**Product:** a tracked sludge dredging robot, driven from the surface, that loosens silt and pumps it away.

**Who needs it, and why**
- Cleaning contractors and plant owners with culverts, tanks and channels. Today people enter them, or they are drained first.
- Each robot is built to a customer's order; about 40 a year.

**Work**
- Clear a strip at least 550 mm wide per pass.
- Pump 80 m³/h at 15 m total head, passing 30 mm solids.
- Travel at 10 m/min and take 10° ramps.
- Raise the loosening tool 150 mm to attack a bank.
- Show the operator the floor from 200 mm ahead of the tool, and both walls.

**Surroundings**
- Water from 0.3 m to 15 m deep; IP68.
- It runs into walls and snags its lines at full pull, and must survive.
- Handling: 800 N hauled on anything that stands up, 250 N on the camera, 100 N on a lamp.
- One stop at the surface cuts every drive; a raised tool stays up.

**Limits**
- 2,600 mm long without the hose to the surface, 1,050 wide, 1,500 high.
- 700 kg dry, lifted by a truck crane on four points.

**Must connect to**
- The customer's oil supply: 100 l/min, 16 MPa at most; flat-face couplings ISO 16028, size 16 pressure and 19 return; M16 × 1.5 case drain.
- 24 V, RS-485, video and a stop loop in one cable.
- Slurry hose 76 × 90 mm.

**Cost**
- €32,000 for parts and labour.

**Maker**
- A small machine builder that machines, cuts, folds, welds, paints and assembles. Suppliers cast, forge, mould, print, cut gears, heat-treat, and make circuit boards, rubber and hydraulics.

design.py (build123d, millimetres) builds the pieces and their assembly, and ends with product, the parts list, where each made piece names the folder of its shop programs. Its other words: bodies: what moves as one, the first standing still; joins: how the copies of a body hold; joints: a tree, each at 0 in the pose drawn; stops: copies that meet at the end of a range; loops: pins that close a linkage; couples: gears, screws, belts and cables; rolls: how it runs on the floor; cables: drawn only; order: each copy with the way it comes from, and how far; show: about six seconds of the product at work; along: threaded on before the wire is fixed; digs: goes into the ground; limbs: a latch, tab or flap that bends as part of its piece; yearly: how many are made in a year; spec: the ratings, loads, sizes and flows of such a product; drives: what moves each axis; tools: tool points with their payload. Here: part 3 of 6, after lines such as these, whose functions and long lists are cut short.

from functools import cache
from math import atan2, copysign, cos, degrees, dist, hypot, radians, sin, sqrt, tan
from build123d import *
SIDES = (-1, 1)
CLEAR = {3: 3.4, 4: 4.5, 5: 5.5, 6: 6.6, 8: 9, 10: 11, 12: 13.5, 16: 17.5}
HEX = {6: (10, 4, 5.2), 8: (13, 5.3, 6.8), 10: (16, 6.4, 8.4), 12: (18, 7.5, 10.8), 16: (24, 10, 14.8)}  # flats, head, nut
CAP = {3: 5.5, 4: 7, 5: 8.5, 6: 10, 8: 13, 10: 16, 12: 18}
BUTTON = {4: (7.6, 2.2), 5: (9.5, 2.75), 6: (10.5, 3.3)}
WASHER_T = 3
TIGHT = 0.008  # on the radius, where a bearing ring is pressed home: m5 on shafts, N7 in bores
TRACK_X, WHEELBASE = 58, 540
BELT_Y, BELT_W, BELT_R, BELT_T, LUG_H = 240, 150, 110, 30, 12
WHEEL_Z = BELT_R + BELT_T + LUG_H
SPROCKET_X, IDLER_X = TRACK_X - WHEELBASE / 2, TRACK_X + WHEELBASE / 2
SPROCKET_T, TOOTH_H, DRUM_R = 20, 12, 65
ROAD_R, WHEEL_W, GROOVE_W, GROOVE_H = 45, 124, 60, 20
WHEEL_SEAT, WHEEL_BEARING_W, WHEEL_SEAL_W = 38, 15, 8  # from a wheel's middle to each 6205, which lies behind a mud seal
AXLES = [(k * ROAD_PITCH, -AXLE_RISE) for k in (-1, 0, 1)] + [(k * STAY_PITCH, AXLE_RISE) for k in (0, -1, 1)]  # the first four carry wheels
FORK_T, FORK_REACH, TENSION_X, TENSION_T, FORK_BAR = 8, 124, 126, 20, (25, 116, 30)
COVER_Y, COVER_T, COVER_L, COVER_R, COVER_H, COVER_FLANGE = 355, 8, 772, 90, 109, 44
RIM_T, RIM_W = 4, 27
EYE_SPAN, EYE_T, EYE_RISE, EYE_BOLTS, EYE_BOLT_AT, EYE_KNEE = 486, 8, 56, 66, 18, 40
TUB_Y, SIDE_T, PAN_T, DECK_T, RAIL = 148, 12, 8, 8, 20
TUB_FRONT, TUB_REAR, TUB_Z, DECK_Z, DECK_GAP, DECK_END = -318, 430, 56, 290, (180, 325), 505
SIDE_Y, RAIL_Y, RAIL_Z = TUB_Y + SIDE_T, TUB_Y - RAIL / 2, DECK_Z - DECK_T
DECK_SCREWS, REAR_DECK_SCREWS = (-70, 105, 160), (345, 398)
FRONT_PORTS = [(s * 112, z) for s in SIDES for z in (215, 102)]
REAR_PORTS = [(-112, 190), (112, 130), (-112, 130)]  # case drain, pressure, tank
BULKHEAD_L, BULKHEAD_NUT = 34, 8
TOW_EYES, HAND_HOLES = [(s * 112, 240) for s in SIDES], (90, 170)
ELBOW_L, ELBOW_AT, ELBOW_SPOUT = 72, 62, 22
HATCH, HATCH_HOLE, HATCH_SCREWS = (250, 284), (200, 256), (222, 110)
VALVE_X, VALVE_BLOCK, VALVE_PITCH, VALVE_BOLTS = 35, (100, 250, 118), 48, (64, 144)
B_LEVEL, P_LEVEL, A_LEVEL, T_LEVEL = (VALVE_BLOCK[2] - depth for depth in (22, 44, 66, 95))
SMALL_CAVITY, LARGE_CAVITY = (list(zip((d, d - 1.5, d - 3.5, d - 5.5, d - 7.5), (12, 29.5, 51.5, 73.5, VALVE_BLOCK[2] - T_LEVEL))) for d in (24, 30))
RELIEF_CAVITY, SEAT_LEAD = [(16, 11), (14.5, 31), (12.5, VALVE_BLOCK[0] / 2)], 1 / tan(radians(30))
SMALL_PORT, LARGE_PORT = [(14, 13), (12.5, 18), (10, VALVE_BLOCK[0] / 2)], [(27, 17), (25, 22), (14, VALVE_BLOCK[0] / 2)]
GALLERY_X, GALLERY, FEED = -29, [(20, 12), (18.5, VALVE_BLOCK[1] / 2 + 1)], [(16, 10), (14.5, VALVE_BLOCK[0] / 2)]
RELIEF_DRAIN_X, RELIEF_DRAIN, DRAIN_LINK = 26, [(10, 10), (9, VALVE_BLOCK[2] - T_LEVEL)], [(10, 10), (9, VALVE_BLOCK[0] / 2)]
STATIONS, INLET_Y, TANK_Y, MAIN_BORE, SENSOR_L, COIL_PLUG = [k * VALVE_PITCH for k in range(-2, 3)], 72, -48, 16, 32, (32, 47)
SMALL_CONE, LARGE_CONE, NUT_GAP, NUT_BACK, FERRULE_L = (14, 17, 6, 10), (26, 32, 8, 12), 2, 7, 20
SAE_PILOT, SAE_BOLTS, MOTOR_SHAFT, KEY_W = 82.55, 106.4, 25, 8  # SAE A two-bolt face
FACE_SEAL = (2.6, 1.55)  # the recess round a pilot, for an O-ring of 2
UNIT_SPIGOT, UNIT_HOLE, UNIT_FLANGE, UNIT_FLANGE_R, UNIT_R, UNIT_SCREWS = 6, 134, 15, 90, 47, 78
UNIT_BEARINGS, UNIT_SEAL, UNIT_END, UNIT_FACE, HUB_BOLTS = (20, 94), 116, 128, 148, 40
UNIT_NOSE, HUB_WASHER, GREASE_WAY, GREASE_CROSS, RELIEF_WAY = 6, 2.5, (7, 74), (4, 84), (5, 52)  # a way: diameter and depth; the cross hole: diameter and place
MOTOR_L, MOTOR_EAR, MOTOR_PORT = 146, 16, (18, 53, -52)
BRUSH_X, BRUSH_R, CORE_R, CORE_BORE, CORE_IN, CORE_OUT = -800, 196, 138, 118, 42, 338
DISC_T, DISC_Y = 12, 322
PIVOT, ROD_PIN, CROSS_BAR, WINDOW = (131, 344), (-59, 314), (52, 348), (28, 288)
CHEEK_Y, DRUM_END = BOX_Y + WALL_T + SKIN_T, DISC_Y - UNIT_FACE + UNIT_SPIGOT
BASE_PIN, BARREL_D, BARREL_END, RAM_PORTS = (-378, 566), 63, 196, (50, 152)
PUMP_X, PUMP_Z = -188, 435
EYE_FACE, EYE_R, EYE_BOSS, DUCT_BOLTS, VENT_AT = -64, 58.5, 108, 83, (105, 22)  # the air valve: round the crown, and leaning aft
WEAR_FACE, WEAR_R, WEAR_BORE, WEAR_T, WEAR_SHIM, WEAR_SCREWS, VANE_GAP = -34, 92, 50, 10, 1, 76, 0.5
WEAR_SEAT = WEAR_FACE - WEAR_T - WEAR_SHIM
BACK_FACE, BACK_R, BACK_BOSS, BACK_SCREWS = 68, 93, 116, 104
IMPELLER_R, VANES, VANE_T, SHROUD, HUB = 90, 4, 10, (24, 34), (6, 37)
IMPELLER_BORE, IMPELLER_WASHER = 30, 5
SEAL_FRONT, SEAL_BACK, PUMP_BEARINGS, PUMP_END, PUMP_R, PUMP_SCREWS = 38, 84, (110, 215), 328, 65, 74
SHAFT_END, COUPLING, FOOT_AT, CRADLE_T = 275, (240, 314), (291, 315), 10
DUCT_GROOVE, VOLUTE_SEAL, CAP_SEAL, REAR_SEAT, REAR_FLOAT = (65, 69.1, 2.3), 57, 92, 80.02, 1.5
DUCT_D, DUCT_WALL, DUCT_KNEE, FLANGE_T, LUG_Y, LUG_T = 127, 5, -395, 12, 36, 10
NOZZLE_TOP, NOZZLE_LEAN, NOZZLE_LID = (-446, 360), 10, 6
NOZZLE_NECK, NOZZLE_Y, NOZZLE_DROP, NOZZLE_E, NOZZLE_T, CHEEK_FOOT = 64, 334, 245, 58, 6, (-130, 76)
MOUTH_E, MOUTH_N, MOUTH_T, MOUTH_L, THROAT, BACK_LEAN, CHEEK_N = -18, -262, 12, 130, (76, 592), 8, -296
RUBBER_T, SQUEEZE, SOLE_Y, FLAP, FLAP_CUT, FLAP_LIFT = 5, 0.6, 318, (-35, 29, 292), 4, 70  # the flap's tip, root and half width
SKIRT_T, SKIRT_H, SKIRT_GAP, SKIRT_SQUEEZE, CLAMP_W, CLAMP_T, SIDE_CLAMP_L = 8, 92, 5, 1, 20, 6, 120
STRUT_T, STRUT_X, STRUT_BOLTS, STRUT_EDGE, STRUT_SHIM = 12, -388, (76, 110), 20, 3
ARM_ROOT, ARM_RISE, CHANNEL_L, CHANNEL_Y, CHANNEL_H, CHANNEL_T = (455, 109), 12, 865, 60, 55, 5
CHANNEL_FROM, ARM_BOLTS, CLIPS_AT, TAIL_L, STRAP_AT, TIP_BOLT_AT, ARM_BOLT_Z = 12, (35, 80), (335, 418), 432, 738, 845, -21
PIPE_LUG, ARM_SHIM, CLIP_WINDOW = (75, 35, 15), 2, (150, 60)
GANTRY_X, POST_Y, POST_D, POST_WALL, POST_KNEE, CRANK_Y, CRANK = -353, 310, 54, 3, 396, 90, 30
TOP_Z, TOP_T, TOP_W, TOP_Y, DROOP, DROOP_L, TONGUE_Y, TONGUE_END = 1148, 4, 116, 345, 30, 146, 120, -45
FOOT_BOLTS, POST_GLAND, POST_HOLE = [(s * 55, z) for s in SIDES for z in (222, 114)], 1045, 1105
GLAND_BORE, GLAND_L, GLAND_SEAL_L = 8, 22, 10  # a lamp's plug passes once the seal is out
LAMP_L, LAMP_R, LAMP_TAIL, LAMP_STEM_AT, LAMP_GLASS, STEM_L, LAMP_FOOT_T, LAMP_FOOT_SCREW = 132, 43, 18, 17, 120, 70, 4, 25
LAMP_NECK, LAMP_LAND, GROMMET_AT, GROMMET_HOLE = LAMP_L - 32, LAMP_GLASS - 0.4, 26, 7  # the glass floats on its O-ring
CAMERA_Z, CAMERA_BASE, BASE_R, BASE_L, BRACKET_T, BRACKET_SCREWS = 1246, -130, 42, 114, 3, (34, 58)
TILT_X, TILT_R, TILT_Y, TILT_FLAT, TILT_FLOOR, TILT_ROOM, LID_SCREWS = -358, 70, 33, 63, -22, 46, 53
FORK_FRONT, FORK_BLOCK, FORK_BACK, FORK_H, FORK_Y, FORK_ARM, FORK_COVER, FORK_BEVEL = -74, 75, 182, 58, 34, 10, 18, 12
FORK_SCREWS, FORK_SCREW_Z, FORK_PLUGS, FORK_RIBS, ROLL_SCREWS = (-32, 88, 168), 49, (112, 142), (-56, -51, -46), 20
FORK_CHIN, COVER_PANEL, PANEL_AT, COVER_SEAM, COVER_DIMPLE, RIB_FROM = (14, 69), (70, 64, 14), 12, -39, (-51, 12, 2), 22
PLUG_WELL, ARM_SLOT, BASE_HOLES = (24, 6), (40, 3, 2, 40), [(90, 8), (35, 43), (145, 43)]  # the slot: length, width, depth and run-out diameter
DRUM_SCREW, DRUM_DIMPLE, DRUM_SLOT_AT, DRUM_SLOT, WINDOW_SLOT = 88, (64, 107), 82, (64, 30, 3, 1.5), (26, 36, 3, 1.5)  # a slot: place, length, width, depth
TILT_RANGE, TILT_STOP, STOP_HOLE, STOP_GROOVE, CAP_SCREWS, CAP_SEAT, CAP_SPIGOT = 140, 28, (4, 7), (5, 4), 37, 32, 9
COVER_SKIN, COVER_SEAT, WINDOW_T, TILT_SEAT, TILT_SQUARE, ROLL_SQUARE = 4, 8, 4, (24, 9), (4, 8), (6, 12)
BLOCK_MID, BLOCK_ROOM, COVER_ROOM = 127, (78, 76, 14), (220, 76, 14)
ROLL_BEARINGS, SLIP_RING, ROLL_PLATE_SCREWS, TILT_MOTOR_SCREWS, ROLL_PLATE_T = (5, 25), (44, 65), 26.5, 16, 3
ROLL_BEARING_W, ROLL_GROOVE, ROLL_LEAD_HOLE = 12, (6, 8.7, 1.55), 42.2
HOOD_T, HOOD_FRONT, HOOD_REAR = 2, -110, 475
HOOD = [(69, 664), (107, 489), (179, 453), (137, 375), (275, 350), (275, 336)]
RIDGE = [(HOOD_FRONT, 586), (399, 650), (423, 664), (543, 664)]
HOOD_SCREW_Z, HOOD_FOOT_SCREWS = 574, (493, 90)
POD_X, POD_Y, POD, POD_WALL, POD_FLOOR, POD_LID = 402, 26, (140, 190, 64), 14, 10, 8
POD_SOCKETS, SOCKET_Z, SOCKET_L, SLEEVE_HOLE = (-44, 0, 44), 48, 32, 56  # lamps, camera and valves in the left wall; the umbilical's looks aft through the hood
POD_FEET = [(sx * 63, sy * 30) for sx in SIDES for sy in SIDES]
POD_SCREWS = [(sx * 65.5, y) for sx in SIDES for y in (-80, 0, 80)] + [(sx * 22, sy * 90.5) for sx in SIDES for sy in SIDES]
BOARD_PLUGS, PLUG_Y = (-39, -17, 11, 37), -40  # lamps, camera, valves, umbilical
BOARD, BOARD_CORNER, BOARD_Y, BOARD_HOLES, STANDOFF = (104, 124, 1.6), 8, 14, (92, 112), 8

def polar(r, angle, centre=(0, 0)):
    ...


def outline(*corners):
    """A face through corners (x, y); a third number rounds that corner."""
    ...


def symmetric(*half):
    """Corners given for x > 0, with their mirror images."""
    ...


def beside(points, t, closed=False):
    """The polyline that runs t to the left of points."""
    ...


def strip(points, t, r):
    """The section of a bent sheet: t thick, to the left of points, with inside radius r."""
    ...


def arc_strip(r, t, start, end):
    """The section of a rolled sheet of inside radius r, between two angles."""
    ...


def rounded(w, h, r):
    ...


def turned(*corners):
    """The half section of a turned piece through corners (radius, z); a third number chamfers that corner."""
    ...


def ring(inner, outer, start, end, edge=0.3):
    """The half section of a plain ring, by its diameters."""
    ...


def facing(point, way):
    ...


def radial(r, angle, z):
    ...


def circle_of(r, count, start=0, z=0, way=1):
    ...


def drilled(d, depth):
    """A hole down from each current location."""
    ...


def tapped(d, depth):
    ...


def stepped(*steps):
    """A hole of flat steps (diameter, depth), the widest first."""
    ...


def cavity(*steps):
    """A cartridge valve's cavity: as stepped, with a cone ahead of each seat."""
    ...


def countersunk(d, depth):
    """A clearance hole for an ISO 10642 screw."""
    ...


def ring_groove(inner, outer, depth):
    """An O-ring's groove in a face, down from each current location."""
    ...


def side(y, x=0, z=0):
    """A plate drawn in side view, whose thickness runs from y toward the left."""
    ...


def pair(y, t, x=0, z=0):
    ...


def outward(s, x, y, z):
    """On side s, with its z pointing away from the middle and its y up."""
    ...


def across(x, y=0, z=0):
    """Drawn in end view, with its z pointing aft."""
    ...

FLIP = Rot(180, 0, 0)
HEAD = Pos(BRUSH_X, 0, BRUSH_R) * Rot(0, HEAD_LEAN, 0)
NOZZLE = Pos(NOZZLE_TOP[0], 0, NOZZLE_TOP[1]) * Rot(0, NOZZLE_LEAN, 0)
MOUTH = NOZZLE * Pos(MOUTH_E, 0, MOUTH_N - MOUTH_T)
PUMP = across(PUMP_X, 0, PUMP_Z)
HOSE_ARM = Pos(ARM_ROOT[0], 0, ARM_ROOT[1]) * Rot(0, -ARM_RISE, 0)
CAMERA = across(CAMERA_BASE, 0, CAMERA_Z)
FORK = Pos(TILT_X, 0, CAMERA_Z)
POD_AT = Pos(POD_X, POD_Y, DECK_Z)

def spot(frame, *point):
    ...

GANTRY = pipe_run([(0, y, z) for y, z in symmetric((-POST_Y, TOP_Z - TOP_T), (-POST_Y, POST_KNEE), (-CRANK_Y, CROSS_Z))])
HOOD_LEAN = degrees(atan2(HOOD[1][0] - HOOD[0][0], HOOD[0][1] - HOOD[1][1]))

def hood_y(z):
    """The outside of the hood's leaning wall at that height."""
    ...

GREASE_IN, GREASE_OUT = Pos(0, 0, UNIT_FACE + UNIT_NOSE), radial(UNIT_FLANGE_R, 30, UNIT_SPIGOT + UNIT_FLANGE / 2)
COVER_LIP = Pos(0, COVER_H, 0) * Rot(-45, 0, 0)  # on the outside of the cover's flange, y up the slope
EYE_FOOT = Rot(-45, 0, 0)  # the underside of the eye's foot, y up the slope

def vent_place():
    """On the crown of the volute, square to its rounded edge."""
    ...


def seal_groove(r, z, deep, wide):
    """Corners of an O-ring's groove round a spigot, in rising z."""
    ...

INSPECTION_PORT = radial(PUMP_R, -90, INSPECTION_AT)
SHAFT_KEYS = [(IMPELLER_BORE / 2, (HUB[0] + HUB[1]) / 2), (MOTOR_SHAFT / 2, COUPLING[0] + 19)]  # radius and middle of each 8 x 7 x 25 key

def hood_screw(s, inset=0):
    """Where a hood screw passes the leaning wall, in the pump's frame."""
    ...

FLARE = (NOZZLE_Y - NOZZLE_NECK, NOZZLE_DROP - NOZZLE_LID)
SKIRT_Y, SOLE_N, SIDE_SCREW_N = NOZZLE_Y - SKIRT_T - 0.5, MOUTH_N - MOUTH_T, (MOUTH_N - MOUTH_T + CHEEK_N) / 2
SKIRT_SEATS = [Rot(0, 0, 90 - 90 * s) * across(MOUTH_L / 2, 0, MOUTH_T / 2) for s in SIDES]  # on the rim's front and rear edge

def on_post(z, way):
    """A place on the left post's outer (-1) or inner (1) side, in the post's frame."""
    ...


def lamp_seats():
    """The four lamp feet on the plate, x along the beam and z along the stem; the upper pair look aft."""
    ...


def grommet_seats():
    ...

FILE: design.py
def make_camera_base():
    """Seal and two 6004 in front, then the slip ring, then the roll motor and the cap's seat."""
    (a, b), w, seat = ROLL_BEARINGS, ROLL_BEARING_W, 21 - TIGHT
    with BuildPart() as base:
        revolve(turned((seat, 0, 0.5), (BASE_R, 0, 3), (BASE_R, BASE_L, 0.5), (CAP_SEAT, BASE_L, 1), (CAP_SEAT, BASE_L - 12), (30.5, BASE_L - 12), (30.5, SLIP_RING[1]), (23, SLIP_RING[1], 0.5),
                       (23, SLIP_RING[0]), (seat, SLIP_RING[0], 0.5), (seat, b), (18.5, b), (18.5, a + w), (seat, a + w)))
        with Locations(*(radial(BASE_R, angle, z) for angle in (0, 180) for z in BRACKET_SCREWS)):
            tapped(6, 11)
        with Locations(*circle_of(ROLL_PLATE_SCREWS, 2, 90, SLIP_RING[1])):
            tapped(3, 7)
        with Locations(*circle_of(CAP_SCREWS, 4, 45, BASE_L)):
            tapped(3, 8)
        with Locations(*(radial(BASE_R, angle, z) for angle, z in BASE_HOLES)):
            drilled(4, 3)
    return base.part


def make_camera_cap():
    """It goes straight in and is held by four screws, so the socket's tails are not twisted."""
    r = CAP_SEAT - 0.05
    with BuildPart() as cap:
        revolve(turned((0, -3), (27, -3), (27, -CAP_SPIGOT), (r, -CAP_SPIGOT, 0.5), *seal_groove(r, -CAP_SPIGOT / 2, 1.5, 2.7), (r, 0), (BASE_R, 0, 0.5), (BASE_R, 6, 1), (0, 6)))
        with Locations((0, -20, 6)):
            drilled(12, 9)
        with Locations(*circle_of(CAP_SCREWS, 4, 45, 6)):
            countersunk(3, 6)
    return cap.part


ROLL_FLANGE = TILT_X + FORK_BACK - CAMERA_BASE


def make_roll_shaft():
    """Hollow for the head's leads, with a square socket for the gearmotor."""
    a, clip, end, r = ROLL_BEARINGS[0], ROLL_BEARINGS[1] + ROLL_BEARING_W, SLIP_RING[1] - 1, 10 + TIGHT / 2
    with BuildPart() as shaft:
        revolve(turned((3.15, ROLL_FLANGE, 0.5), (26, ROLL_FLANGE, 0.5), (26, ROLL_FLANGE + 6, 0.5), (15, ROLL_FLANGE + 6), (15, -1, 1), (12.5, -1), (12.5, a, 0.5), (r, a), (r, clip),
                       (9.5, clip), (9.5, clip + 1.3), (r, clip + 1.3), (r, clip + 3, 0.3), (6.04, clip + 3), (6.04, end, 0.5), (3.15, end)))
        extrude(Pos(0, 0, end) * rounded(ROLL_SQUARE[0], ROLL_SQUARE[0], 0), -ROLL_SQUARE[1], mode=Mode.SUBTRACT)
        with Locations(radial(7, 90, ROLL_LEAD_HOLE)):
            drilled(4, 6)
        with Locations(*circle_of(ROLL_SCREWS, 4, 45, ROLL_FLANGE + 6)):
            drilled(CLEAR[4], 6)
    return shaft.part


def make_roll_plate():
    with BuildPart() as plate:
        with BuildSketch():
            Circle(30.3)
            Circle(6, mode=Mode.SUBTRACT)
            with Locations((20.5, 0)):
                Circle(3.5, mode=Mode.SUBTRACT)
        extrude(amount=ROLL_PLATE_T)
        with Locations(*circle_of(12, 2, 90, 0, -1), *circle_of(ROLL_PLATE_SCREWS, 2, 90, ROLL_PLATE_T)):
            countersunk(3, ROLL_PLATE_T)
    return plate.part


def make_roll_motor():
    with BuildPart() as motor:
        revolve(turned((4, -2), (5.95, -2), (5.95, 0), (16, 0), (16, 38, 1), (0, 38), (0, 12), (4, 12)))
        with Locations(*circle_of(12, 2, 90, 0, -1)):
            drilled(3, 7)
    return motor.part


def make_square_shaft(d, square, reach, length):
    """A gearmotor's output: round inside its case, square beyond."""
    with BuildPart() as shaft:
        with Locations((0, 0, -reach)):
            Cylinder(d / 2 - 0.03, reach + length, align=(Align.CENTER, Align.CENTER, Align.MIN))
            Box(square - 0.04, square - 0.04, 9, align=(Align.CENTER, Align.CENTER, Align.MAX))
    return shaft.part


FORK_HOLES = [(x, s * FORK_SCREW_Z) for x in FORK_SCREWS for s in SIDES]
FORK_OUTLINE = [(FORK_FRONT, -FORK_H, 22), (FORK_BACK, -FORK_H, 14), (FORK_BACK, FORK_H, 14), (FORK_FRONT, FORK_H, 22)]
BLOCK_OUTLINE = [(FORK_BLOCK, -FORK_H, 3), *FORK_OUTLINE[1:3], (FORK_BLOCK, FORK_H, 3)]
ARM_OUTLINE = [(FORK_FRONT, -FORK_CHIN[1], 22), (FORK_CHIN[0], -FORK_CHIN[1], 4), (FORK_CHIN[0] + FORK_CHIN[1] - FORK_H, -FORK_H, 12), *FORK_OUTLINE[1:]]
FORK_MID = (FORK_FRONT + FORK_BACK) / 2
CORD_GROOVE = (4, 2.7, 1.55)  # for a cord of 2: from the room's edge to its middle, width, depth


def cord_groove(room, off, width):
    """A groove's face round a room (w, h, r)."""
    outer, inner = (rounded(room[0] + 2 * q, room[1] + 2 * q, room[2] + q) for q in (off + width / 2, off - width / 2))
    return Face(outer.outer_wire(), [inner.outer_wire()])


def make_fork_block():
    """Drawn in side view; z runs across the head."""
    with BuildPart() as block:
        extrude(outline(*BLOCK_OUTLINE), FORK_Y, both=True)
        extrude(Pos(BLOCK_MID, 0) * rounded(*BLOCK_ROOM), FORK_Y, both=True, mode=Mode.SUBTRACT)
        for s in SIDES:
            extrude(Pos(BLOCK_MID, 0, s * FORK_Y) * cord_groove(BLOCK_ROOM, *CORD_GROOVE[:2]), CORD_GROOVE[2], dir=(0, 0, -s), mode=Mode.SUBTRACT)
            with Locations(*(facing((x, y, s * FORK_Y), (0, 0, s)) for x, y in FORK_HOLES[2:])):
                tapped(4, 12)
        with Locations(facing((FORK_BACK, 0, 0), (1, 0, 0))):
            drilled(8, 20)
            ring_groove(*ROLL_GROOVE)
            with Locations(*circle_of(ROLL_SCREWS, 4, 45)):
                tapped(4, 11)
        with Locations(*(facing((x, FORK_H, 0), (0, 1, 0)) for x in FORK_PLUGS)):
            stepped(PLUG_WELL, (10, 22))
    return block.part


def arm_outline(s):
    """The arm of side s, whose chin hangs down."""
    return outline(*((x, -s * y, r) for x, y, r in ARM_OUTLINE))


STOP_SEAT = facing((TILT_STOP, 0, -TILT_Y), (0, 0, -1))


def stop_groove():
    """The drum's pin meets its ends at the ends of the tilt."""
    angle = TILT_RANGE - degrees((STOP_GROOVE[0] - STOP_HOLE[0]) / 2 / TILT_STOP)
    with BuildSketch() as groove:
        with BuildLine():
            track = CenterArc((0, 0), TILT_STOP, -angle, 2 * angle)
        SlotArc(track, STOP_GROOVE[0])
    return groove.sketch


def fork_arm_part(s):
    """z runs outward; a seal and a 6802 sit in its bore. The right one carries the tilt motor, and has the groove that stops the drum."""
    long, wide, deep, cutter = ARM_SLOT
    with BuildPart() as arm:
        extrude(arm_outline(s), FORK_ARM)
        with Locations(facing((0, 0, 0), (0, 0, -1))):
            stepped((TILT_SEAT[0] - TIGHT, TILT_SEAT[1]), (TILT_SEAT[0] - 3, FORK_ARM))
        with Locations((0, 0, FORK_ARM)):
            with Locations((BLOCK_MID, 0)):
                drilled(20, FORK_ARM)
            with Locations(*FORK_HOLES[:2]):
                drilled(4, FORK_ARM)
            with Locations(*FORK_HOLES[2:]):
                drilled(CLEAR[4], FORK_ARM)
        with BuildSketch(Plane.XY.offset((FORK_ARM - wide) / 2)):
            with Locations((FORK_FRONT + deep - cutter / 2, 0)):
                SlotCenterToCenter(long, cutter, rotation=90)
        extrude(amount=wide, mode=Mode.SUBTRACT)
        if s > 0:
            with Locations((0, 0, FORK_ARM)), GridLocations(0, 2 * TILT_MOTOR_SCREWS, 1, 2):
                tapped(3, 6)
            extrude(stop_groove(), STOP_GROOVE[1], dir=(0, 0, 1), mode=Mode.SUBTRACT)
    return arm.part


def make_left_fork_arm():
    return fork_arm_part(-1)


def make_right_fork_arm():
    return fork_arm_part(1)


def make_fork_cover():
    with BuildPart() as cover:
        extrude(outline(*FORK_OUTLINE), FORK_COVER)
        chamfer(cover.edges().group_by(Axis.Z)[-1], FORK_BEVEL)
        extrude(Pos(FORK_MID, 0) * rounded(*COVER_ROOM), FORK_COVER - COVER_SKIN, mode=Mode.SUBTRACT)
        extrude(Pos(FORK_MID, 0) * cord_groove(COVER_ROOM, *CORD_GROOVE[:2]), CORD_GROOVE[2], mode=Mode.SUBTRACT)
        with Locations(*((x, y, FORK_COVER) for x, y in FORK_HOLES)):
            drilled(CLEAR[4], FORK_COVER)
            drilled(8, FORK_COVER - COVER_SEAT)
        with BuildSketch(Plane.XY.offset(FORK_COVER)):
            with Locations(*((x, s * (RIB_FROM + FORK_H) / 2) for x in FORK_RIBS for s in SIDES)):
                SlotCenterToCenter(FORK_H - RIB_FROM, 3, rotation=90)
            with Locations((COVER_SEAM, 0)):
                Rectangle(2, 2 * FORK_H)
            add(Pos(PANEL_AT, 0) * rounded(*COVER_PANEL))
        extrude(amount=-1, mode=Mode.SUBTRACT)
        with Locations((COVER_DIMPLE[0], 0, FORK_COVER)):
            drilled(*COVER_DIMPLE[1:])
    return cover.part


def trunnion(way):
    """Corners of a trunnion's half section, from the drum's face outward: 18 for the seal, 15 for the 6802."""
    return [(9, way * TILT_Y), (9, way * (FORK_Y + 4), 0.3), (7.5 + TIGHT / 2, way * (FORK_Y + 4)), (7.5 + TIGHT / 2, way * (FORK_Y + 9), 0.3)]


DRUM_WINDOWS = [(180, (42, 42, 4), 24, [0]), (128, (22, 38, 4), 5, [-12.5, 12.5])]  # angle, size, bore and places of the camera's window and of its two lamps
PANES = [[Rot(0, 0, angle) * across(TILT_FLAT, at) for at in places] for angle, _, _, places in DRUM_WINDOWS]
MODULE_SCREWS = [(-22, s * 22) for s in SIDES]


def make_camera_drum():
    """x aft, y up; its own trunnion has a square socket for the tilt gearmotor."""
    end = -FORK_Y - 9
    with BuildPart() as drum:
        revolve(turned((2.1, end), *trunnion(-1)[::-1], (TILT_R, -TILT_Y, 2), (TILT_R, TILT_Y, 2), (60, TILT_Y), (60, TILT_Y - 4), (TILT_ROOM, TILT_Y - 4, 1), (TILT_ROOM, TILT_FLOOR),
                       (4, TILT_FLOOR), (4, end + TILT_SQUARE[1]), (2.1, end + TILT_SQUARE[1])))
        extrude(Pos(0, 0, end) * rounded(TILT_SQUARE[0], TILT_SQUARE[0], 0), TILT_SQUARE[1], mode=Mode.SUBTRACT)
        for (angle, size, bore, _), panes in zip(DRUM_WINDOWS, PANES):
            extrude(Rot(0, 0, angle) * across(TILT_FLAT) * rounded(100, 100, 1), 10, mode=Mode.SUBTRACT)
            extrude([pane * rounded(*size) for pane in panes], -WINDOW_T, mode=Mode.SUBTRACT)
            with Locations(*panes):
                drilled(bore, 25)
        for face, (at, long, wide, deep) in ((PANES[0][0], WINDOW_SLOT), (Pos(0, 0, TILT_Y) * Rot(0, 0, DRUM_SLOT_AT), DRUM_SLOT)):
            with BuildSketch(face * Pos(at, 0)):
                SlotOverall(long, wide, rotation=90)
            extrude(amount=-deep, mode=Mode.SUBTRACT)
        with Locations((*polar(*DRUM_DIMPLE), TILT_Y)):
            drilled(5, 4)
        with Locations(radial(TILT_R, DRUM_SCREW, 0)):
            drilled(9, 4)
        with Locations(radial(TILT_R - 4, DRUM_SCREW, 0)):
            tapped(4, 9)
        with Locations(STOP_SEAT):
            drilled(*STOP_HOLE)
        with Locations(*circle_of(LID_SCREWS, 4, 64, TILT_Y - 4)):
            tapped(3, 8)
        with Locations(*((x, y, TILT_FLOOR) for x, y in MODULE_SCREWS)):
            tapped(3, 6)
    return drum.part


def make_drum_lid():
    r, z = TILT_ROOM - 0.05, TILT_Y - 4
    with BuildPart() as lid:
        revolve(turned((4, z - 8, 1), (r, z - 8, 0.5), (r, z - 5.7), (r - 1.5, z - 5.7), (r - 1.5, z - 3), (r, z - 3), (r, z), (59.8, z, 0.3), (59.8, TILT_Y, 0.3), *trunnion(1), (4, FORK_Y + 9, 1)))
        with Locations(*circle_of(LID_SCREWS, 4, 64, TILT_Y)):
            countersunk(3, 4)
    return lid.part


def make_window(size):
    with BuildPart() as pane:
        extrude(rounded(size[0] - 0.3, size[1] - 0.3, size[2]), -WINDOW_T)
    return pane.part


def make_camera_module():
    """In the drum's frame, its lens toward the window."""
    with BuildPart() as module:
        with Locations((-22, 0, TILT_FLOOR)):
            Box(30, 32, 38, align=(Align.CENTER, Align.CENTER, Align.MIN))
            Box(10, 52, 3, align=(Align.CENTER, Align.CENTER, Align.MIN))
        with Locations(facing((-40, 0, 0), (1, 0, 0))):
            Cylinder(9, 8)
        with Locations(*((x, y, TILT_FLOOR + 3) for x, y in MODULE_SCREWS)):
            drilled(CLEAR[3], 3)
    return module.part


def make_tilt_motor():
    """A flat worm gearmotor, lying on the fork arm."""
    with BuildPart() as motor:
        with BuildSketch():
            RectangleRounded(12, 2 * TILT_MOTOR_SCREWS + 8, 3)
        extrude(amount=3)
        extrude(outline((-11, -11), (50, -11), (50, 11), (-11, 11)), 12)
        with Locations((0, 0, 3)), GridLocations(0, 2 * TILT_MOTOR_SCREWS, 1, 2):
            drilled(CLEAR[3], 3)
        with Locations((0, 0, 9)):
            drilled(6, 9)
    return motor.part


# ---------------------------------------------------------------- hood

def hood_side(window):
    """The right side; the window is for the discharge pipe."""
    wall = Plane((0, *HOOD[0]), x_dir=(1, 0, 0), z_dir=(0, cos(radians(HOOD_LEAN)), sin(radians(HOOD_LEAN))))
    down = lambda x, z, *r: (x, (HOOD[0][1] - z) / cos(radians(HOOD_LEAN)), *r)
    knee, tail = HOOD[1][1] + 3, RIDGE[3][0]
    with BuildPart() as panel:
        extrude(Plane.YZ.offset(HOOD_FRONT) * strip(HOOD[::-1], HOOD_T, 2), HOOD_REAR - HOOD_FRONT)
        extrude(wall * outline(down(HOOD_REAR, knee), down(*RIDGE[3]), down(HOOD_REAR, HOOD[0][1])), -HOOD_T)
        extrude(wall * outline(down(*RIDGE[0]), down(*RIDGE[1]), down(RIDGE[2][0] + 0.5, RIDGE[2][1]), down(RIDGE[2][0], HOOD[0][1] + 5), down(HOOD_FRONT, HOOD[0][1] + 5)), 3, both=True, mode=Mode.SUBTRACT)
        with Locations(PUMP * hood_screw(1)):
            drilled(CLEAR[5], HOOD_T)
        if window:
            (y0, z0), (y1, z1) = HOOD[3:5]
            skirt = Vector(y1 - y0, z1 - z0).normalized()
            edge, square = Vector(y0, z0) + skirt * 26, Vector(-skirt.Y, skirt.X) * 5
            gap = [*beside([(hood_y(knee + 4), knee + 4), HOOD[1]], -5)[:1], (y0 - 20, z0), tuple(edge - square)[:2], tuple(edge + square)[:2], (200, 453), *beside([(hood_y(knee + 4), knee + 4), HOOD[1]], 5)[:1]]
            extrude(Plane.YZ.offset(HOOD_FRONT) * outline(*gap), window - HOOD_FRONT, mode=Mode.SUBTRACT)
    return panel.part


def make_right_hood():
    return hood_side(window=235)


def make_left_hood():
    with BuildPart() as panel:
        mirror(hood_side(window=None), about=Plane.XZ)
    return panel.part


def make_hood_top():
    with BuildPart() as top:
        extrude(Plane.XZ * strip(RIDGE, HOOD_T, 2), 100, both=True)
        edge = [(x + past, hood_y(z)) for (x, z), past in zip(RIDGE, (-1, 0, 0, 1))]
        extrude(outline(*edge, *((x, -y) for x, y in edge[::-1])), 700, mode=Mode.INTERSECT)
    return top.part


def make_hood_back():
    """Its foot is screwed to the rear deck, and the umbilical's socket stands out through it."""
    x, knee = HOOD_REAR + 0.3, HOOD[1][1] + 3
    with BuildPart() as back:
        extrude(Plane.XZ * strip([(RIDGE[3][0] + 0.3, RIDGE[3][1]), (x, knee), (x, DECK_Z), (DECK_END, DECK_Z)], HOOD_T, 2), 200, both=True)
        edge = [(HOOD[3][0], DECK_Z - 1), HOOD[3], (*HOOD[2], 4), HOOD[1], (hood_y(670), 670)]
        extrude(Plane.YZ.offset(x - 1) * outline(*symmetric(*edge)), 100, mode=Mode.INTERSECT)
        with Locations(*((HOOD_FOOT_SCREWS[0], s * HOOD_FOOT_SCREWS[1], DECK_Z + HOOD_T) for s in SIDES)):
            drilled(CLEAR[6], HOOD_T)
        with Locations(POD_AT * POD_ENTRIES[3]):
            Cylinder(SLEEVE_HOLE / 2, 20, mode=Mode.SUBTRACT)
    return back.part


# ---------------------------------------------------------------- valves and electronics

POD_ROOM, POD_GROOVE = (POD[0] - 2 * POD_WALL, POD[1] - 2 * POD_WALL, 10), (3.2, 2.7, 1.55)
BOARD_POSTS = [(sx * BOARD_HOLES[0] / 2, BOARD_Y + sy * BOARD_HOLES[1] / 2) for sx in SIDES for sy in SIDES]
POD_ENTRIES = [outward(-1, x, POD[1] / 2, SOCKET_Z) for x in POD_SOCKETS] + [across(POD[0] / 2, BOARD_Y + PLUG_Y, SOCKET_Z)]


def make_pod():
    with BuildPart() as pod:
        extrude(rounded(*POD[:2], POD_ROOM[2]), POD[2])
        extrude(Pos(0, 0, POD[2]) * rounded(*POD_ROOM), POD_FLOOR - POD[2], mode=Mode.SUBTRACT)
        extrude(Pos(0, 0, POD[2]) * cord_groove(POD_ROOM, *POD_GROOVE[:2]), -POD_GROOVE[2], mode=Mode.SUBTRACT)
        with Locations(*((x, y, POD[2]) for x, y in POD_SCREWS)):
            tapped(4, 10)
        with Locations(*((x, y, POD_FLOOR) for x, y in BOARD_POSTS)):
            tapped(3, 6)
        with Locations(*POD_ENTRIES):
            drilled(16, POD_WALL + 4)
        with Locations(*(Pos(x, y) * FLIP for x, y in POD_FEET)):
            tapped(6, 14)
    return pod.part


def make_pod_lid():
    with BuildPart() as lid:
        with BuildSketch():
            RectangleRounded(*POD[:2], POD_ROOM[2])
            with Locations(*POD_SCREWS):
                Circle(CLEAR[4] / 2, mode=Mode.SUBTRACT)
        extrude(amount=POD_LID)
    return lid.part


def make_board():
    with BuildPart() as board:
        with BuildSketch():
            RectangleRounded(*BOARD[:2], BOARD_CORNER)
            with GridLocations(*BOARD_HOLES, 2, 2):
                Circle(3.2 / 2, mode=Mode.SUBTRACT)
        extrude(amount=BOARD[2])
    return board.part


def block_port(face, y, z):
    """On the valve block's front (-1) or rear (1) face."""
    return facing((face * VALVE_BLOCK[0] / 2, y, z), (face, 0, 0))


SMALL_PORTS = [block_port(-1, y, z) for y in STATIONS if y for z in (B_LEVEL, A_LEVEL)]
LARGE_PORTS = [block_port(1, y, z) for y, z in ((0, B_LEVEL), (0, A_LEVEL), (INLET_Y, P_LEVEL), (TANK_Y, T_LEVEL))]
FEED_PORTS = [block_port(-1, y, P_LEVEL) for y in STATIONS]
RELIEF_PORTS = [block_port(1, STATIONS[0], z) for z in (B_LEVEL, A_LEVEL)]
SENSOR_PORT, DRAIN_PORT, LINK_PORT = block_port(1, -INLET_Y, P_LEVEL), Pos(RELIEF_DRAIN_X, STATIONS[0], VALVE_BLOCK[2]), block_port(1, STATIONS[0], T_LEVEL)
GALLERY_ENDS = [outward(s, x, VALVE_BLOCK[1] / 2, z) * Rot(0, 0, 90) for s in SIDES for x, z in ((GALLERY_X, P_LEVEL), (0, T_LEVEL))]
SMALL_SEATS, LARGE_SEATS = ([Pos(0, y, VALVE_BLOCK[2]) for y in STATIONS if bool(y) == small] for small in (True, False))
# Inlet and sensor are drilled on between the cavities to the pressure gallery, and the outlet is opened to the tank gallery
LONG_WAYS = [(LARGE_PORTS[2], MAIN_BORE, VALVE_BLOCK[0] / 2 - GALLERY_X), (SENSOR_PORT, SMALL_PORT[-1][0], VALVE_BLOCK[0] / 2 - GALLERY_X), (LARGE_PORTS[3], MAIN_BORE, VALVE_BLOCK[0] / 2)]


def make_valve_block():
    """The pressure gallery runs beside the cavities and feeds each by a plugged drilling; the tank gallery runs under their noses.
    Each seat keeps 5.5 of plain bore or more. Both lift ports have a relief valve; one drain runs down through the two, and a link leads from its foot into the tank gallery.
    Ports are ISO 9974, M14 x 1.5 and M27 x 2."""
    with BuildPart() as block:
        Box(*VALVE_BLOCK, align=(Align.CENTER, Align.CENTER, Align.MIN))
        for places, steps in ((SMALL_SEATS, SMALL_CAVITY), (LARGE_SEATS, LARGE_CAVITY), (RELIEF_PORTS, RELIEF_CAVITY)):
            with Locations(*places):
                cavity(*steps)
        for places, steps in ((GALLERY_ENDS, GALLERY), (FEED_PORTS, FEED), ([*SMALL_PORTS, SENSOR_PORT], SMALL_PORT), (LARGE_PORTS, LARGE_PORT),
                              ([DRAIN_PORT], RELIEF_DRAIN), ([LINK_PORT], DRAIN_LINK)):
            with Locations(*places):
                stepped(*steps)
        for place, d, depth in LONG_WAYS:
            with Locations(place):
                drilled(d, depth)
        with Locations(FLIP), GridLocations(*VALVE_BOLTS, 2, 2):
            tapped(10, 19)
    return block.part


def cage(steps):
    """Corners of a cartridge's body, from its nose up: full where a seal lies in its seat, and waisted at each port so that oil flows all round."""
    (thread, depth), corners = steps[0], []
    above = depth - 1
    for (_, top), (d, _) in zip(steps[1:], steps[2:]):
        corners += [(d / 2 - 2, -above), (d / 2 - 2, -top - 2), (d / 2 - 0.03, -top - 2), (d / 2 - 0.03, -top - 7)]
        above = top + 7
    return [(0, -above), *corners[::-1], (thread / 2, 1 - depth, 0.6)]

def make_cartridge(steps):
    """A four-way spool in its cage, with two potted coils and their through plug."""
    thread = steps[0][0]
    with BuildPart() as valve:
        add(hexagon(thread + 6, 10))
        revolve(turned(*cage(steps), (thread / 2, 10), (20, 10, 2), (20, 45, 1), (14, 45), (14, 49), (20, 49, 1), (20, 84, 2), (11, 84), (11, 92, 1), (0, 92)))
        with Locations((COIL_PLUG[0] - 4, 0, COIL_PLUG[1])):
            Box(24, 20, 30)
    return valve.part


def make_relief_valve():
    with BuildPart() as valve:
        add(hexagon(19, 8))
        revolve(turned(*cage(RELIEF_CAVITY), (8, 26, 1.5), (0, 26)))
    return valve.part


def make_stud_coupling(port, flats, cone):
    """It stays in the block; a hose's nut screws on its outer thread."""
    (thread, depth), (outer, _, high, long) = port[0], cone
    with BuildPart() as stud:
        add(hexagon(flats, high))
        revolve(turned((0, 1 - depth), (thread / 2, 1 - depth, 1), (thread / 2, 1), (outer / 2 - 1, 1), (outer / 2 - 1, high), (outer / 2, high), (outer / 2, high + long, 1), (0, high + long)))
        Hole(0.28 * outer)
    return stud.part


def hose_end_l(cone):
    """From the block's face to the mouth of the ferrule."""
    return cone[2] + cone[3] + NUT_BACK + FERRULE_L


def make_hose_end(cone):
    """A swivel nut and the crimped ferrule that turns in it; origin on the block's face."""
    thread, flats, high, long = cone
    nut, seat, r = high + NUT_GAP, high + long, thread / 2 + 1
    with BuildPart() as end:
        with Locations((0, 0, nut)):
            add(hexagon(flats, seat + NUT_BACK - NUT_GAP - nut))
        revolve(turned((0, seat), (r - 3, seat), (r - 3, seat + NUT_BACK), (r, seat + NUT_BACK), (r, hose_end_l(cone), 1), (0, hose_end_l(cone))))
        with Locations((0, 0, seat)):
            drilled(thread, long)
        Hole(0.28 * thread)
    return end.part


def make_pressure_sensor():
    with BuildPart() as sensor:
        add(hexagon(19, 8))
        revolve(turned((0, -12), (7, -12, 1), (7, 8), (9, 8), (9, SENSOR_L, 2), (0, SENSOR_L)))
    return sensor.part


def make_bulkhead(thread, body, length, reach=BULKHEAD_L):
    """A coupling or socket: its hexagon bears on z = 0, its thread points down."""
    bore = 0.31 * thread
    with BuildPart() as fitting:
        revolve(turned((bore, -reach), (thread / 2, -reach, 1), (thread / 2, 0), (body / 2 - 2, 0), (body / 2 - 2, 16), (body / 2, 16, 1), (body / 2, length, 2), (bore, length)))
        with BuildSketch():
            RegularPolygon(body / 2, 6, major_radius=False)
            Circle(bore, mode=Mode.SUBTRACT)
        extrude(amount=10)
    return fitting.part


def make_bulkhead_nut(thread, flats):
    with BuildPart() as nut:
        add(hexagon(flats, BULKHEAD_NUT))
        Hole(thread / 2)
    return nut.part


def make_tow_eye():
    """DIN 580 M16. The stockings on the umbilical and on the oil hoses are shackled to a pair of them."""
    with BuildPart() as eye:
        revolve(turned(*shank(16, 27), (17.5, 0), (17.5, 8), (11, 12), (0, 12)))
        with Locations(side(0, 0, 32)):
            Torus(24.5, 7)
    return eye.part


def make_elbow_coupling():
    """The quick coupling of a head hose, with its swivel elbow toward +x."""
    with BuildPart() as fitting:
        add(make_bulkhead(22, 32, ELBOW_AT - 12))
        with Locations((0, 0, ELBOW_AT - 12)):
            add(hexagon(27, ELBOW_L - ELBOW_AT + 12))
        with Locations(radial(0, 0, ELBOW_AT)):
            Cylinder(8, ELBOW_SPOUT, align=(Align.CENTER, Align.CENTER, Align.MIN))
    return fitting.part


# ---------------------------------------------------------------- standard parts

def shank(d, length, top=0):
    return [(0, -length), (d / 2, -length, min(0.6, d / 10)), (d / 2, top)]


def hexagon(flats, high):
    """A chamfered hexagon standing on z = 0."""
    with BuildPart() as head:
        with BuildSketch():
            RegularPolygon(flats / 2, 6, major_radius=False)
        extrude(amount=high)
        revolve(turned((0, 0), (flats / 2, 0), (0.6 * flats, flats / 12), (0.6 * flats, high - flats / 12), (flats / 2, high), (0, high)), mode=Mode.INTERSECT)
    return head.part


def key_socket(flats, top, depth):
    add(Solid.extrude(Pos(0, 0, top) * outline(*(polar(flats / sqrt(3), 60 * k) for k in range(6))), (0, 0, -depth)), mode=Mode.SUBTRACT)


@cache
def make_bolt(d, length):
    with BuildPart() as bolt:
        add(hexagon(*HEX[d][:2]))
        revolve(turned(*shank(d, length), (0, 0)))
    return bolt.part


@cache
def make_cap_screw(d, length):
    with BuildPart() as screw:
        revolve(turned(*shank(d, length), (CAP[d] / 2, 0), (CAP[d] / 2, d, d / 10), (0, d)))
        key_socket(0.8 * d, d, 0.55 * d)
    return screw.part


@cache
def make_button_screw(d, length):
    head, high = BUTTON[d]
    with BuildPart() as screw:
        revolve(turned(*shank(d, length), (head / 2, 0), (head / 2, 0.15 * high), (0.4 * head, 0.6 * high), (0.22 * head, high), (0, high)))
        key_socket(0.6 * d, high, 0.6 * high)
    return screw.part


@cache
def make_sunk_screw(d, length):
    with BuildPart() as screw:
        revolve(turned(*shank(d, length, -0.62 * d), (1.12 * d, 0), (0, 0)))
        key_socket(2 * d / 3, 0, 0.44 * d)
    return screw.part


def make_set_screw(d, length):
    """A set screw, or a taper plug."""
    with BuildPart() as screw:
        revolve(turned(*shank(d, length), (0, 0)))
        key_socket(d / 2, 0, min(d, length) / 2)
    return screw.part


@cache
def make_nut(d):
    with BuildPart() as nut:
        add(hexagon(HEX[d][0], HEX[d][2]))
        Hole(d / 2)
    return nut.part


def make_ring(inner, outer, width, edge=0.3):
    """A bearing ring, shaft seal, circlip or washer, standing on z = 0."""
    with BuildPart() as part:
        revolve(ring(inner, outer, 0, width, edge))
    return part.part


def make_dowel(d, length):
    with BuildPart() as pin:
        revolve(turned((0, 0), (d / 2, 0, 0.4), (d / 2, length, 0.4), (0, length)))
    return pin.part


def make_circlip():
    with BuildPart() as clip:
        extrude(arc_strip(9.5, 2.3, 15, 345), 1.2)
    return clip.part


def make_o_ring(bore, cord):
    with BuildPart() as part:
        Torus((bore + cord) / 2, cord / 2)
    return part.part


def make_cord_ring(room, off):
    """An O-ring of 2 mm cord, as it lies in its groove round a room."""
    path = rounded(room[0] + 2 * off, room[1] + 2 * off, room[2] + off).outer_wire()
    with BuildPart() as part:
        with BuildSketch(Plane(path @ 0, z_dir=path % 0)):
            Circle(1)
        sweep(path=path)
    return part.part


def make_gland():
    with BuildPart() as gland:
        add(hexagon(15, 3.5))
        revolve(turned((0, -8), (6, -8), (6, 5.5), (8.3, 5.5), (8.3, GLAND_L, 2.5), (0, GLAND_L)))
        Hole(GLAND_BORE / 2)
    return gland.part


def make_gland_seal():
    """Slit, so that it goes round the lead after the plug has passed."""
    with BuildPart() as seal:
        revolve(ring(3, GLAND_BORE, GLAND_L - GLAND_SEAL_L, GLAND_L), revolution_arc=355)
    return seal.part


def make_grommet():
    r = GROMMET_HOLE / 2
    with BuildPart() as grommet:
        revolve(turned((1.5, 1.5), (r + 2, 1.5, 0.7), (r + 2, 0), (r, 0), (r, -TOP_T), (r + 0.5, -TOP_T), (r - 0.5, -TOP_T - 2), (1.5, -TOP_T - 2)))
    return grommet.part


def make_cable_bush(hole, bore, grip):
    """Slit, so that it goes round the leads; a barb snaps behind the wall."""
    r = hole / 2 - 0.03
    with BuildPart() as bush:
        revolve(turned((bore / 2, 1.5, 0.5), (r + 1.5, 1.5), (r + 1.5, 0), (r, 0), (r, -grip), (r + 0.45, -grip), (r - 0.5, -grip - 2.5), (bore / 2, -grip - 2.5)), revolution_arc=345)
    return bush.part


def make_standoff():
    with BuildPart() as post:
        add(hexagon(5.5, STANDOFF))
        revolve(turned(*shank(3, 5), (0, 0)))
        with Locations((0, 0, STANDOFF)):
            drilled(3, 6)
    return post.part


# ---------------------------------------------------------------- where each copy stands

def up(frames, z):
    return [f * Pos(0, 0, z) for f in frames]


def on(frames, places):
    return [f * p for f in frames for p in places]


def at_points(points, z=0):
    return [Pos(x, y, z) for x, y in points]


VALVES = Pos(VALVE_X, 0, TUB_Z)
TRACKS = [side(s * BELT_Y, TRACK_X, WHEEL_Z) for s in SIDES]
UNITS = [outward(s, SPROCKET_X, SIDE_Y - UNIT_SPIGOT, WHEEL_Z) * Rot(0, 0, 90 + 90 * s) for s in SIDES] + [HEAD * outward(s, 0, DISC_Y - UNIT_FACE, 0) * Rot(0, 0, 90) for s in SIDES]
BRUSHES = [outward(s, BRUSH_X, 0, BRUSH_R) for s in SIDES]
SHAFTS = UNITS[:2] + up(BRUSHES, DISC_Y - UNIT_FACE)
STUBS = [outward(s, TRACK_X + x, BELT_Y, WHEEL_Z + z) for s in SIDES for x, z in AXLES]
IDLERS = [outward(s, IDLER_X, BELT_Y, WHEEL_Z) for s in SIDES]
WHEELS = STUBS[:4] + STUBS[6:10] + IDLERS
COVERS = [outward(s, TRACK_X, COVER_Y, WHEEL_Z) for s in SIDES]
EYES = on(COVERS, [COVER_LIP * Pos(s * EYE_SPAN / 2, EYE_KNEE) * EYE_FOOT.inverse() for s in SIDES])
EYE_HOLES = on(EYES, [EYE_FOOT * Pos(s * EYE_BOLTS / 2, EYE_BOLT_AT - EYE_KNEE) for s in SIDES])
PUMP_MOTOR = PUMP * Pos(0, 0, PUMP_END) * FLIP
KEEPERS = [HEAD * outward(s, u, CHEEK_Y, w) for u, w in (PIVOT, ROD_PIN) for s in SIDES] + [outward(s, BASE_PIN[0], LUG_Y + LUG_T, BASE_PIN[1]) for s in SIDES]
FLARES = [NOZZLE * Pos(0, s * NOZZLE_NECK, -NOZZLE_LID) * Rot(degrees(atan2(-FLARE[1], s * FLARE[0])), 0, 0) * Pos(0, 0, min(s, 0) * NOZZLE_T) for s in SIDES]
GANTRY_SIDES = [Pos(GANTRY_X, 0, 0) * Rot(0, 0, 90 + 90 * s) for s in SIDES]
LAMPS = [seat * across(-LAMP_STEM_AT, 0, LAMP_FOOT_T + STEM_L + LAMP_TAIL) for seat in lamp_seats()]
FORK_ARMS = [FORK * Rot(90 + 90 * s, 0, 0) * side(-FORK_Y) for s in SIDES]
DRUM = FORK * side(0)
ROLL_MOTOR, TILT_MOTOR = CAMERA * Pos(0, 0, SLIP_RING[1] + ROLL_PLATE_T), FORK_ARMS[1] * Pos(0, 0, FORK_ARM)
CHANNEL_BOLTS = [HOSE_ARM * outward(s, x, CHANNEL_Y + ARM_SHIM, ARM_BOLT_Z) for s in SIDES for x in ARM_BOLTS]
STRAP_BOLTS, TIP_BOLTS = ([HOSE_ARM * outward(s, x, CHANNEL_Y, ARM_BOLT_Z) for s in SIDES] for x in (STRAP_AT, TIP_BOLT_AT))
BULKHEADS = [across(TUB_FRONT, y, z) * FLIP * Rot(0, 0, 180 * (y > 0)) for y, z in FRONT_PORTS] + [across(TUB_REAR, y, z) for y, z in REAR_PORTS]
GANTRY_BOLTS = [across(TUB_FRONT, y, z) for y, z in FOOT_BOLTS]
TAPER_SEATS = on(UNITS, [Pos(0, 0, z) for z in UNIT_BEARINGS])
WHEEL_SEATS = on(WHEELS, [Pos(0, 0, -WHEEL_SEAT - WHEEL_BEARING_W), Pos(0, 0, WHEEL_SEAT)])
BULKHEAD_NUTS = [f * Pos(0, 0, -PAN_T) * FLIP for f in BULKHEADS]
TOW_POINTS = [across(TUB_REAR, y, z) for y, z in TOW_EYES]
STRUT_HOLES = [outward(s, STRUT_X, SIDE_Y, z) for s in SIDES for z in STRUT_BOLTS]
VALVE_SEAT = MOUTH * Pos(0, 0, SQUEEZE)
GRILLE = VALVE_SEAT * Pos(0, 0, SQUEEZE - RUBBER_T) * FLIP
SKIRT_BARS = up(on([MOUTH], SKIRT_SEATS), SKIRT_T - SKIRT_SQUEEZE)
SIDE_BARS = [NOZZLE * outward(s, MOUTH_E, NOZZLE_Y - SKIRT_T + SKIRT_SQUEEZE, SIDE_SCREW_N) * FLIP for s in SIDES]
GLANDS = on(GANTRY_SIDES, [GANTRY[0][0] * on_post(POST_GLAND, -1)])
LOWER_RUNS = [((GANTRY_X, s * (POST_Y + 75), POST_GLAND), spot(hole, 0, 0, 20)) for s, hole in zip(SIDES, grommet_seats())]  # of a lower lamp's lead, from the post to the plate
CAMERA_CAP = CAMERA * Pos(0, 0, BASE_L)

AT = {
    "Chassis pan": [Location()],
    "Chassis side": pair(TUB_Y, SIDE_T, TRACK_X, WHEEL_Z),
    "Deck rail": [Pos(0, s * RAIL_Y, RAIL_Z) for s in SIDES],
    "Tension lug": [across(TENSION_X, s * BELT_Y, WHEEL_Z) * Rot(0, 0, 90 - 90 * s) for s in SIDES],
    "Arm lug": pair(CHANNEL_Y + ARM_SHIM, LUG_T, TUB_REAR, TUB_Z),
    "Deck": [Pos(0, 0, RAIL_Z)],
    "Rear deck": [Pos(0, 0, RAIL_Z)],
    "Deck screw": [Pos(x, s * RAIL_Y, DECK_Z) for x in DECK_SCREWS + REAR_DECK_SCREWS for s in SIDES],
    "Elbow coupling": BULKHEADS[:4],
    "Bulkhead nut": BULKHEAD_NUTS[:4],
    "Drain union": BULKHEADS[4:5],
    "Drain nut": BULKHEAD_NUTS[4:5],
    "Pressure coupling": BULKHEADS[5:6],
    "Pressure nut": BULKHEAD_NUTS[5:6],
    "Tank coupling": BULKHEADS[6:],
    "Tank nut": BULKHEAD_NUTS[6:],
    "Tow eye": TOW_POINTS,
    "Tow nut": [f * Pos(0, 0, -PAN_T) * FLIP for f in TOW_POINTS],

    "Valve block": [VALVES],
    "Hatch": [VALVES * FLIP],
    "Hatch screw": on(up([VALVES * FLIP], PAN_T), GridLocations(*HATCH_SCREWS, 2, 3).locations),
    "Valve block screw": on(up([VALVES * FLIP], PAN_T), GridLocations(*VALVE_BOLTS, 2, 2).locations),
    "Lift valve": on([VALVES], SMALL_SEATS[:1]),
    "Track valve": on([VALVES], SMALL_SEATS[1:3]),
    "Brush valve": on([VALVES], SMALL_SEATS[3:]),
    "Pump valve": on([VALVES], LARGE_SEATS),
    "Lowering relief valve": on([VALVES], RELIEF_PORTS[:1]),
    "Lifting relief valve": on([VALVES], RELIEF_PORTS[1:]),
    "Gallery plug": on([VALVES], GALLERY_ENDS),
    "Feed plug": on([VALVES], FEED_PORTS),
    "Drain plug": on([VALVES], [DRAIN_PORT, LINK_PORT]),
    "Small stud coupling": on([VALVES], SMALL_PORTS),
    "Large stud coupling": on([VALVES], LARGE_PORTS),
    "Small hose end": on([VALVES], SMALL_PORTS),
    "Large hose end": on([VALVES], LARGE_PORTS),
    "Pressure sensor": [VALVES * SENSOR_PORT],

    "Bearing housing": UNITS,
    "Output shaft": SHAFTS,
    "Taper cone": TAPER_SEATS,
    "Taper cup": TAPER_SEATS,
    "Cassette seal": up(UNITS, UNIT_SEAL),
    "Cassette sleeve": up(SHAFTS, UNIT_SEAL),
    "Lock nut": up(SHAFTS, UNIT_BEARINGS[0] - 9),
    "Grease nipple": on(SHAFTS, [GREASE_IN]),
    "Grease relief valve": on(UNITS, [GREASE_OUT]),
    "Orbital motor": UNITS,
    "Orbital motor shaft": SHAFTS,
    "Motor O-ring": up(UNITS + [PUMP_MOTOR], FACE_SEAL[1] / 2),
    "Motor screw": on(UNITS + [PUMP_MOTOR * Rot(0, 0, 90)], circle_of(SAE_BOLTS / 2, 2, 90, -MOTOR_EAR, -1)),
    "Housing screw": on(UNITS, circle_of(UNIT_SCREWS, 6, z=UNIT_SPIGOT + UNIT_FLANGE)),
    "Hub washer": on(SHAFTS, circle_of(HUB_BOLTS, 6, z=UNIT_FACE + DISC_T)),
    "Hub bolt": on(SHAFTS, circle_of(HUB_BOLTS, 6, z=UNIT_FACE + DISC_T + HUB_WASHER)),

    "Sprocket drum": up(SHAFTS[:2], UNIT_FACE),
    "Sprocket": up(SHAFTS[:2], BELT_Y - SPROCKET_T / 2 - SIDE_Y + UNIT_SPIGOT),
    "Belt": TRACKS,
    "Axle": STUBS,
    "Road wheel": WHEELS[:8],
    "Idler": IDLERS,
    "Idler axle": IDLERS,
    "Idler fork": [Pos(IDLER_X, s * BELT_Y, WHEEL_Z) for s in SIDES],
    "Fork bar": [Pos(IDLER_X - FORK_REACH - FORK_BAR[0] / 2, s * BELT_Y, WHEEL_Z) for s in SIDES],
    "Inner sleeve": [f * FLIP for f in WHEELS[:8]],
    "Outer sleeve": WHEELS[:8],
    "Idler sleeve": on(IDLERS, [FLIP, Location()]),
    "Wheel inner ring": WHEEL_SEATS,
    "Wheel outer ring": WHEEL_SEATS,
    "Wheel seal": on(WHEELS, [turn * Pos(0, 0, WHEEL_W / 2 - WHEEL_SEAL_W) for turn in (FLIP, Location())]),
    "Inner washer": [f * Pos(0, 0, TUB_Y - BELT_Y) * FLIP for f in STUBS + IDLERS],
    "Inner axle bolt": [f * Pos(0, 0, TUB_Y - WASHER_T - BELT_Y) * FLIP for f in STUBS],
    "Idler clamp bolt": [f * Pos(0, 0, TUB_Y - WASHER_T - BELT_Y) * FLIP for f in IDLERS],
    "Outer washer": up(STUBS, COVER_Y - BELT_Y) + up(IDLERS, BELT_Y - SIDE_Y),
    "Outer axle bolt": up(STUBS, COVER_Y - BELT_Y + WASHER_T) + up(IDLERS, BELT_Y - SIDE_Y + WASHER_T),
    "Tension bolt": [across(IDLER_X - FORK_REACH - FORK_BAR[0] - 100, s * BELT_Y, WHEEL_Z) * FLIP for s in SIDES],
    "Tension nut": [across(TENSION_X, s * BELT_Y, WHEEL_Z) * FLIP for s in SIDES],
    "Track cover": COVERS,
    "Cover rim": up(COVERS, -COVER_T - RIM_W),
    "Lifting eye": EYES,
    "Eye bolt": up(EYE_HOLES, EYE_T),
    "Eye nut": [f * Pos(0, 0, -COVER_T) * FLIP for f in EYE_HOLES],

    "Pump cradle": [PUMP],
    "Pump foot": [Pos(PUMP_X + sum(FOOT_AT) / 2, 0, (DECK_Z + PUMP_Z - PUMP_R) / 2)],
    "Pump foot screw": [Pos(PUMP_X + z, 0, RAIL_Z) * FLIP for z in FOOT_AT],
    "Volute": [PUMP],
    "Volute screw": on([PUMP], circle_of(BACK_SCREWS, 6, 0, SEAL_BACK + CRADLE_T)),
    "Volute O-ring": up([PUMP], VOLUTE_SEAL),
    "Air valve": [PUMP * vent_place()],
    "Duct O-ring": up([PUMP], EYE_FACE + DUCT_GROOVE[2] / 2),
    "Housing O-ring": up([PUMP], SEAL_BACK + FACE_SEAL[1] / 2),
    "Oil chamber O-ring": up([PUMP], CAP_SEAL),
    "Wear shim": up([PUMP], WEAR_SEAT),
    "Wear plate": up([PUMP], WEAR_FACE - WEAR_T),
    "Wear plate screw": on([PUMP], circle_of(WEAR_SCREWS, 4, 0, WEAR_FACE)),
    "Impeller": [PUMP],
    "Impeller washer": [PUMP * Pos(0, 0, HUB[0]) * FLIP],
    "Impeller bolt": [PUMP * Pos(0, 0, HUB[0] - IMPELLER_WASHER) * FLIP],
    "Seal plate": [PUMP],
    "Oil plug": [PUMP * radial(BACK_BOSS - 1, 90, (BACK_FACE + SEAL_BACK) / 2)],
    "Seal seat": up([PUMP], 44),
    "Seal head": up([PUMP], 54),
    "Lip seal": up([PUMP], PUMP_BEARINGS[0] - 13),
    "Bearing cap": [PUMP],
    "Pump housing": [PUMP],
    "Inspection plug": [PUMP * INSPECTION_PORT],
    "Pump housing screw": on([PUMP], circle_of(PUMP_SCREWS, 4, 45, SEAL_BACK + 14)),
    "Pump shaft": [PUMP],
    "Key": [PUMP * Pos(r - 4, 0, z) for r, z in SHAFT_KEYS],
    "Front inner ring": up([PUMP], PUMP_BEARINGS[0]),
    "Front outer ring": up([PUMP], PUMP_BEARINGS[0]),
    "Rear inner ring": up([PUMP], PUMP_BEARINGS[1]),
    "Rear outer ring": up([PUMP], PUMP_BEARINGS[1]),
    "Coupling": [PUMP],
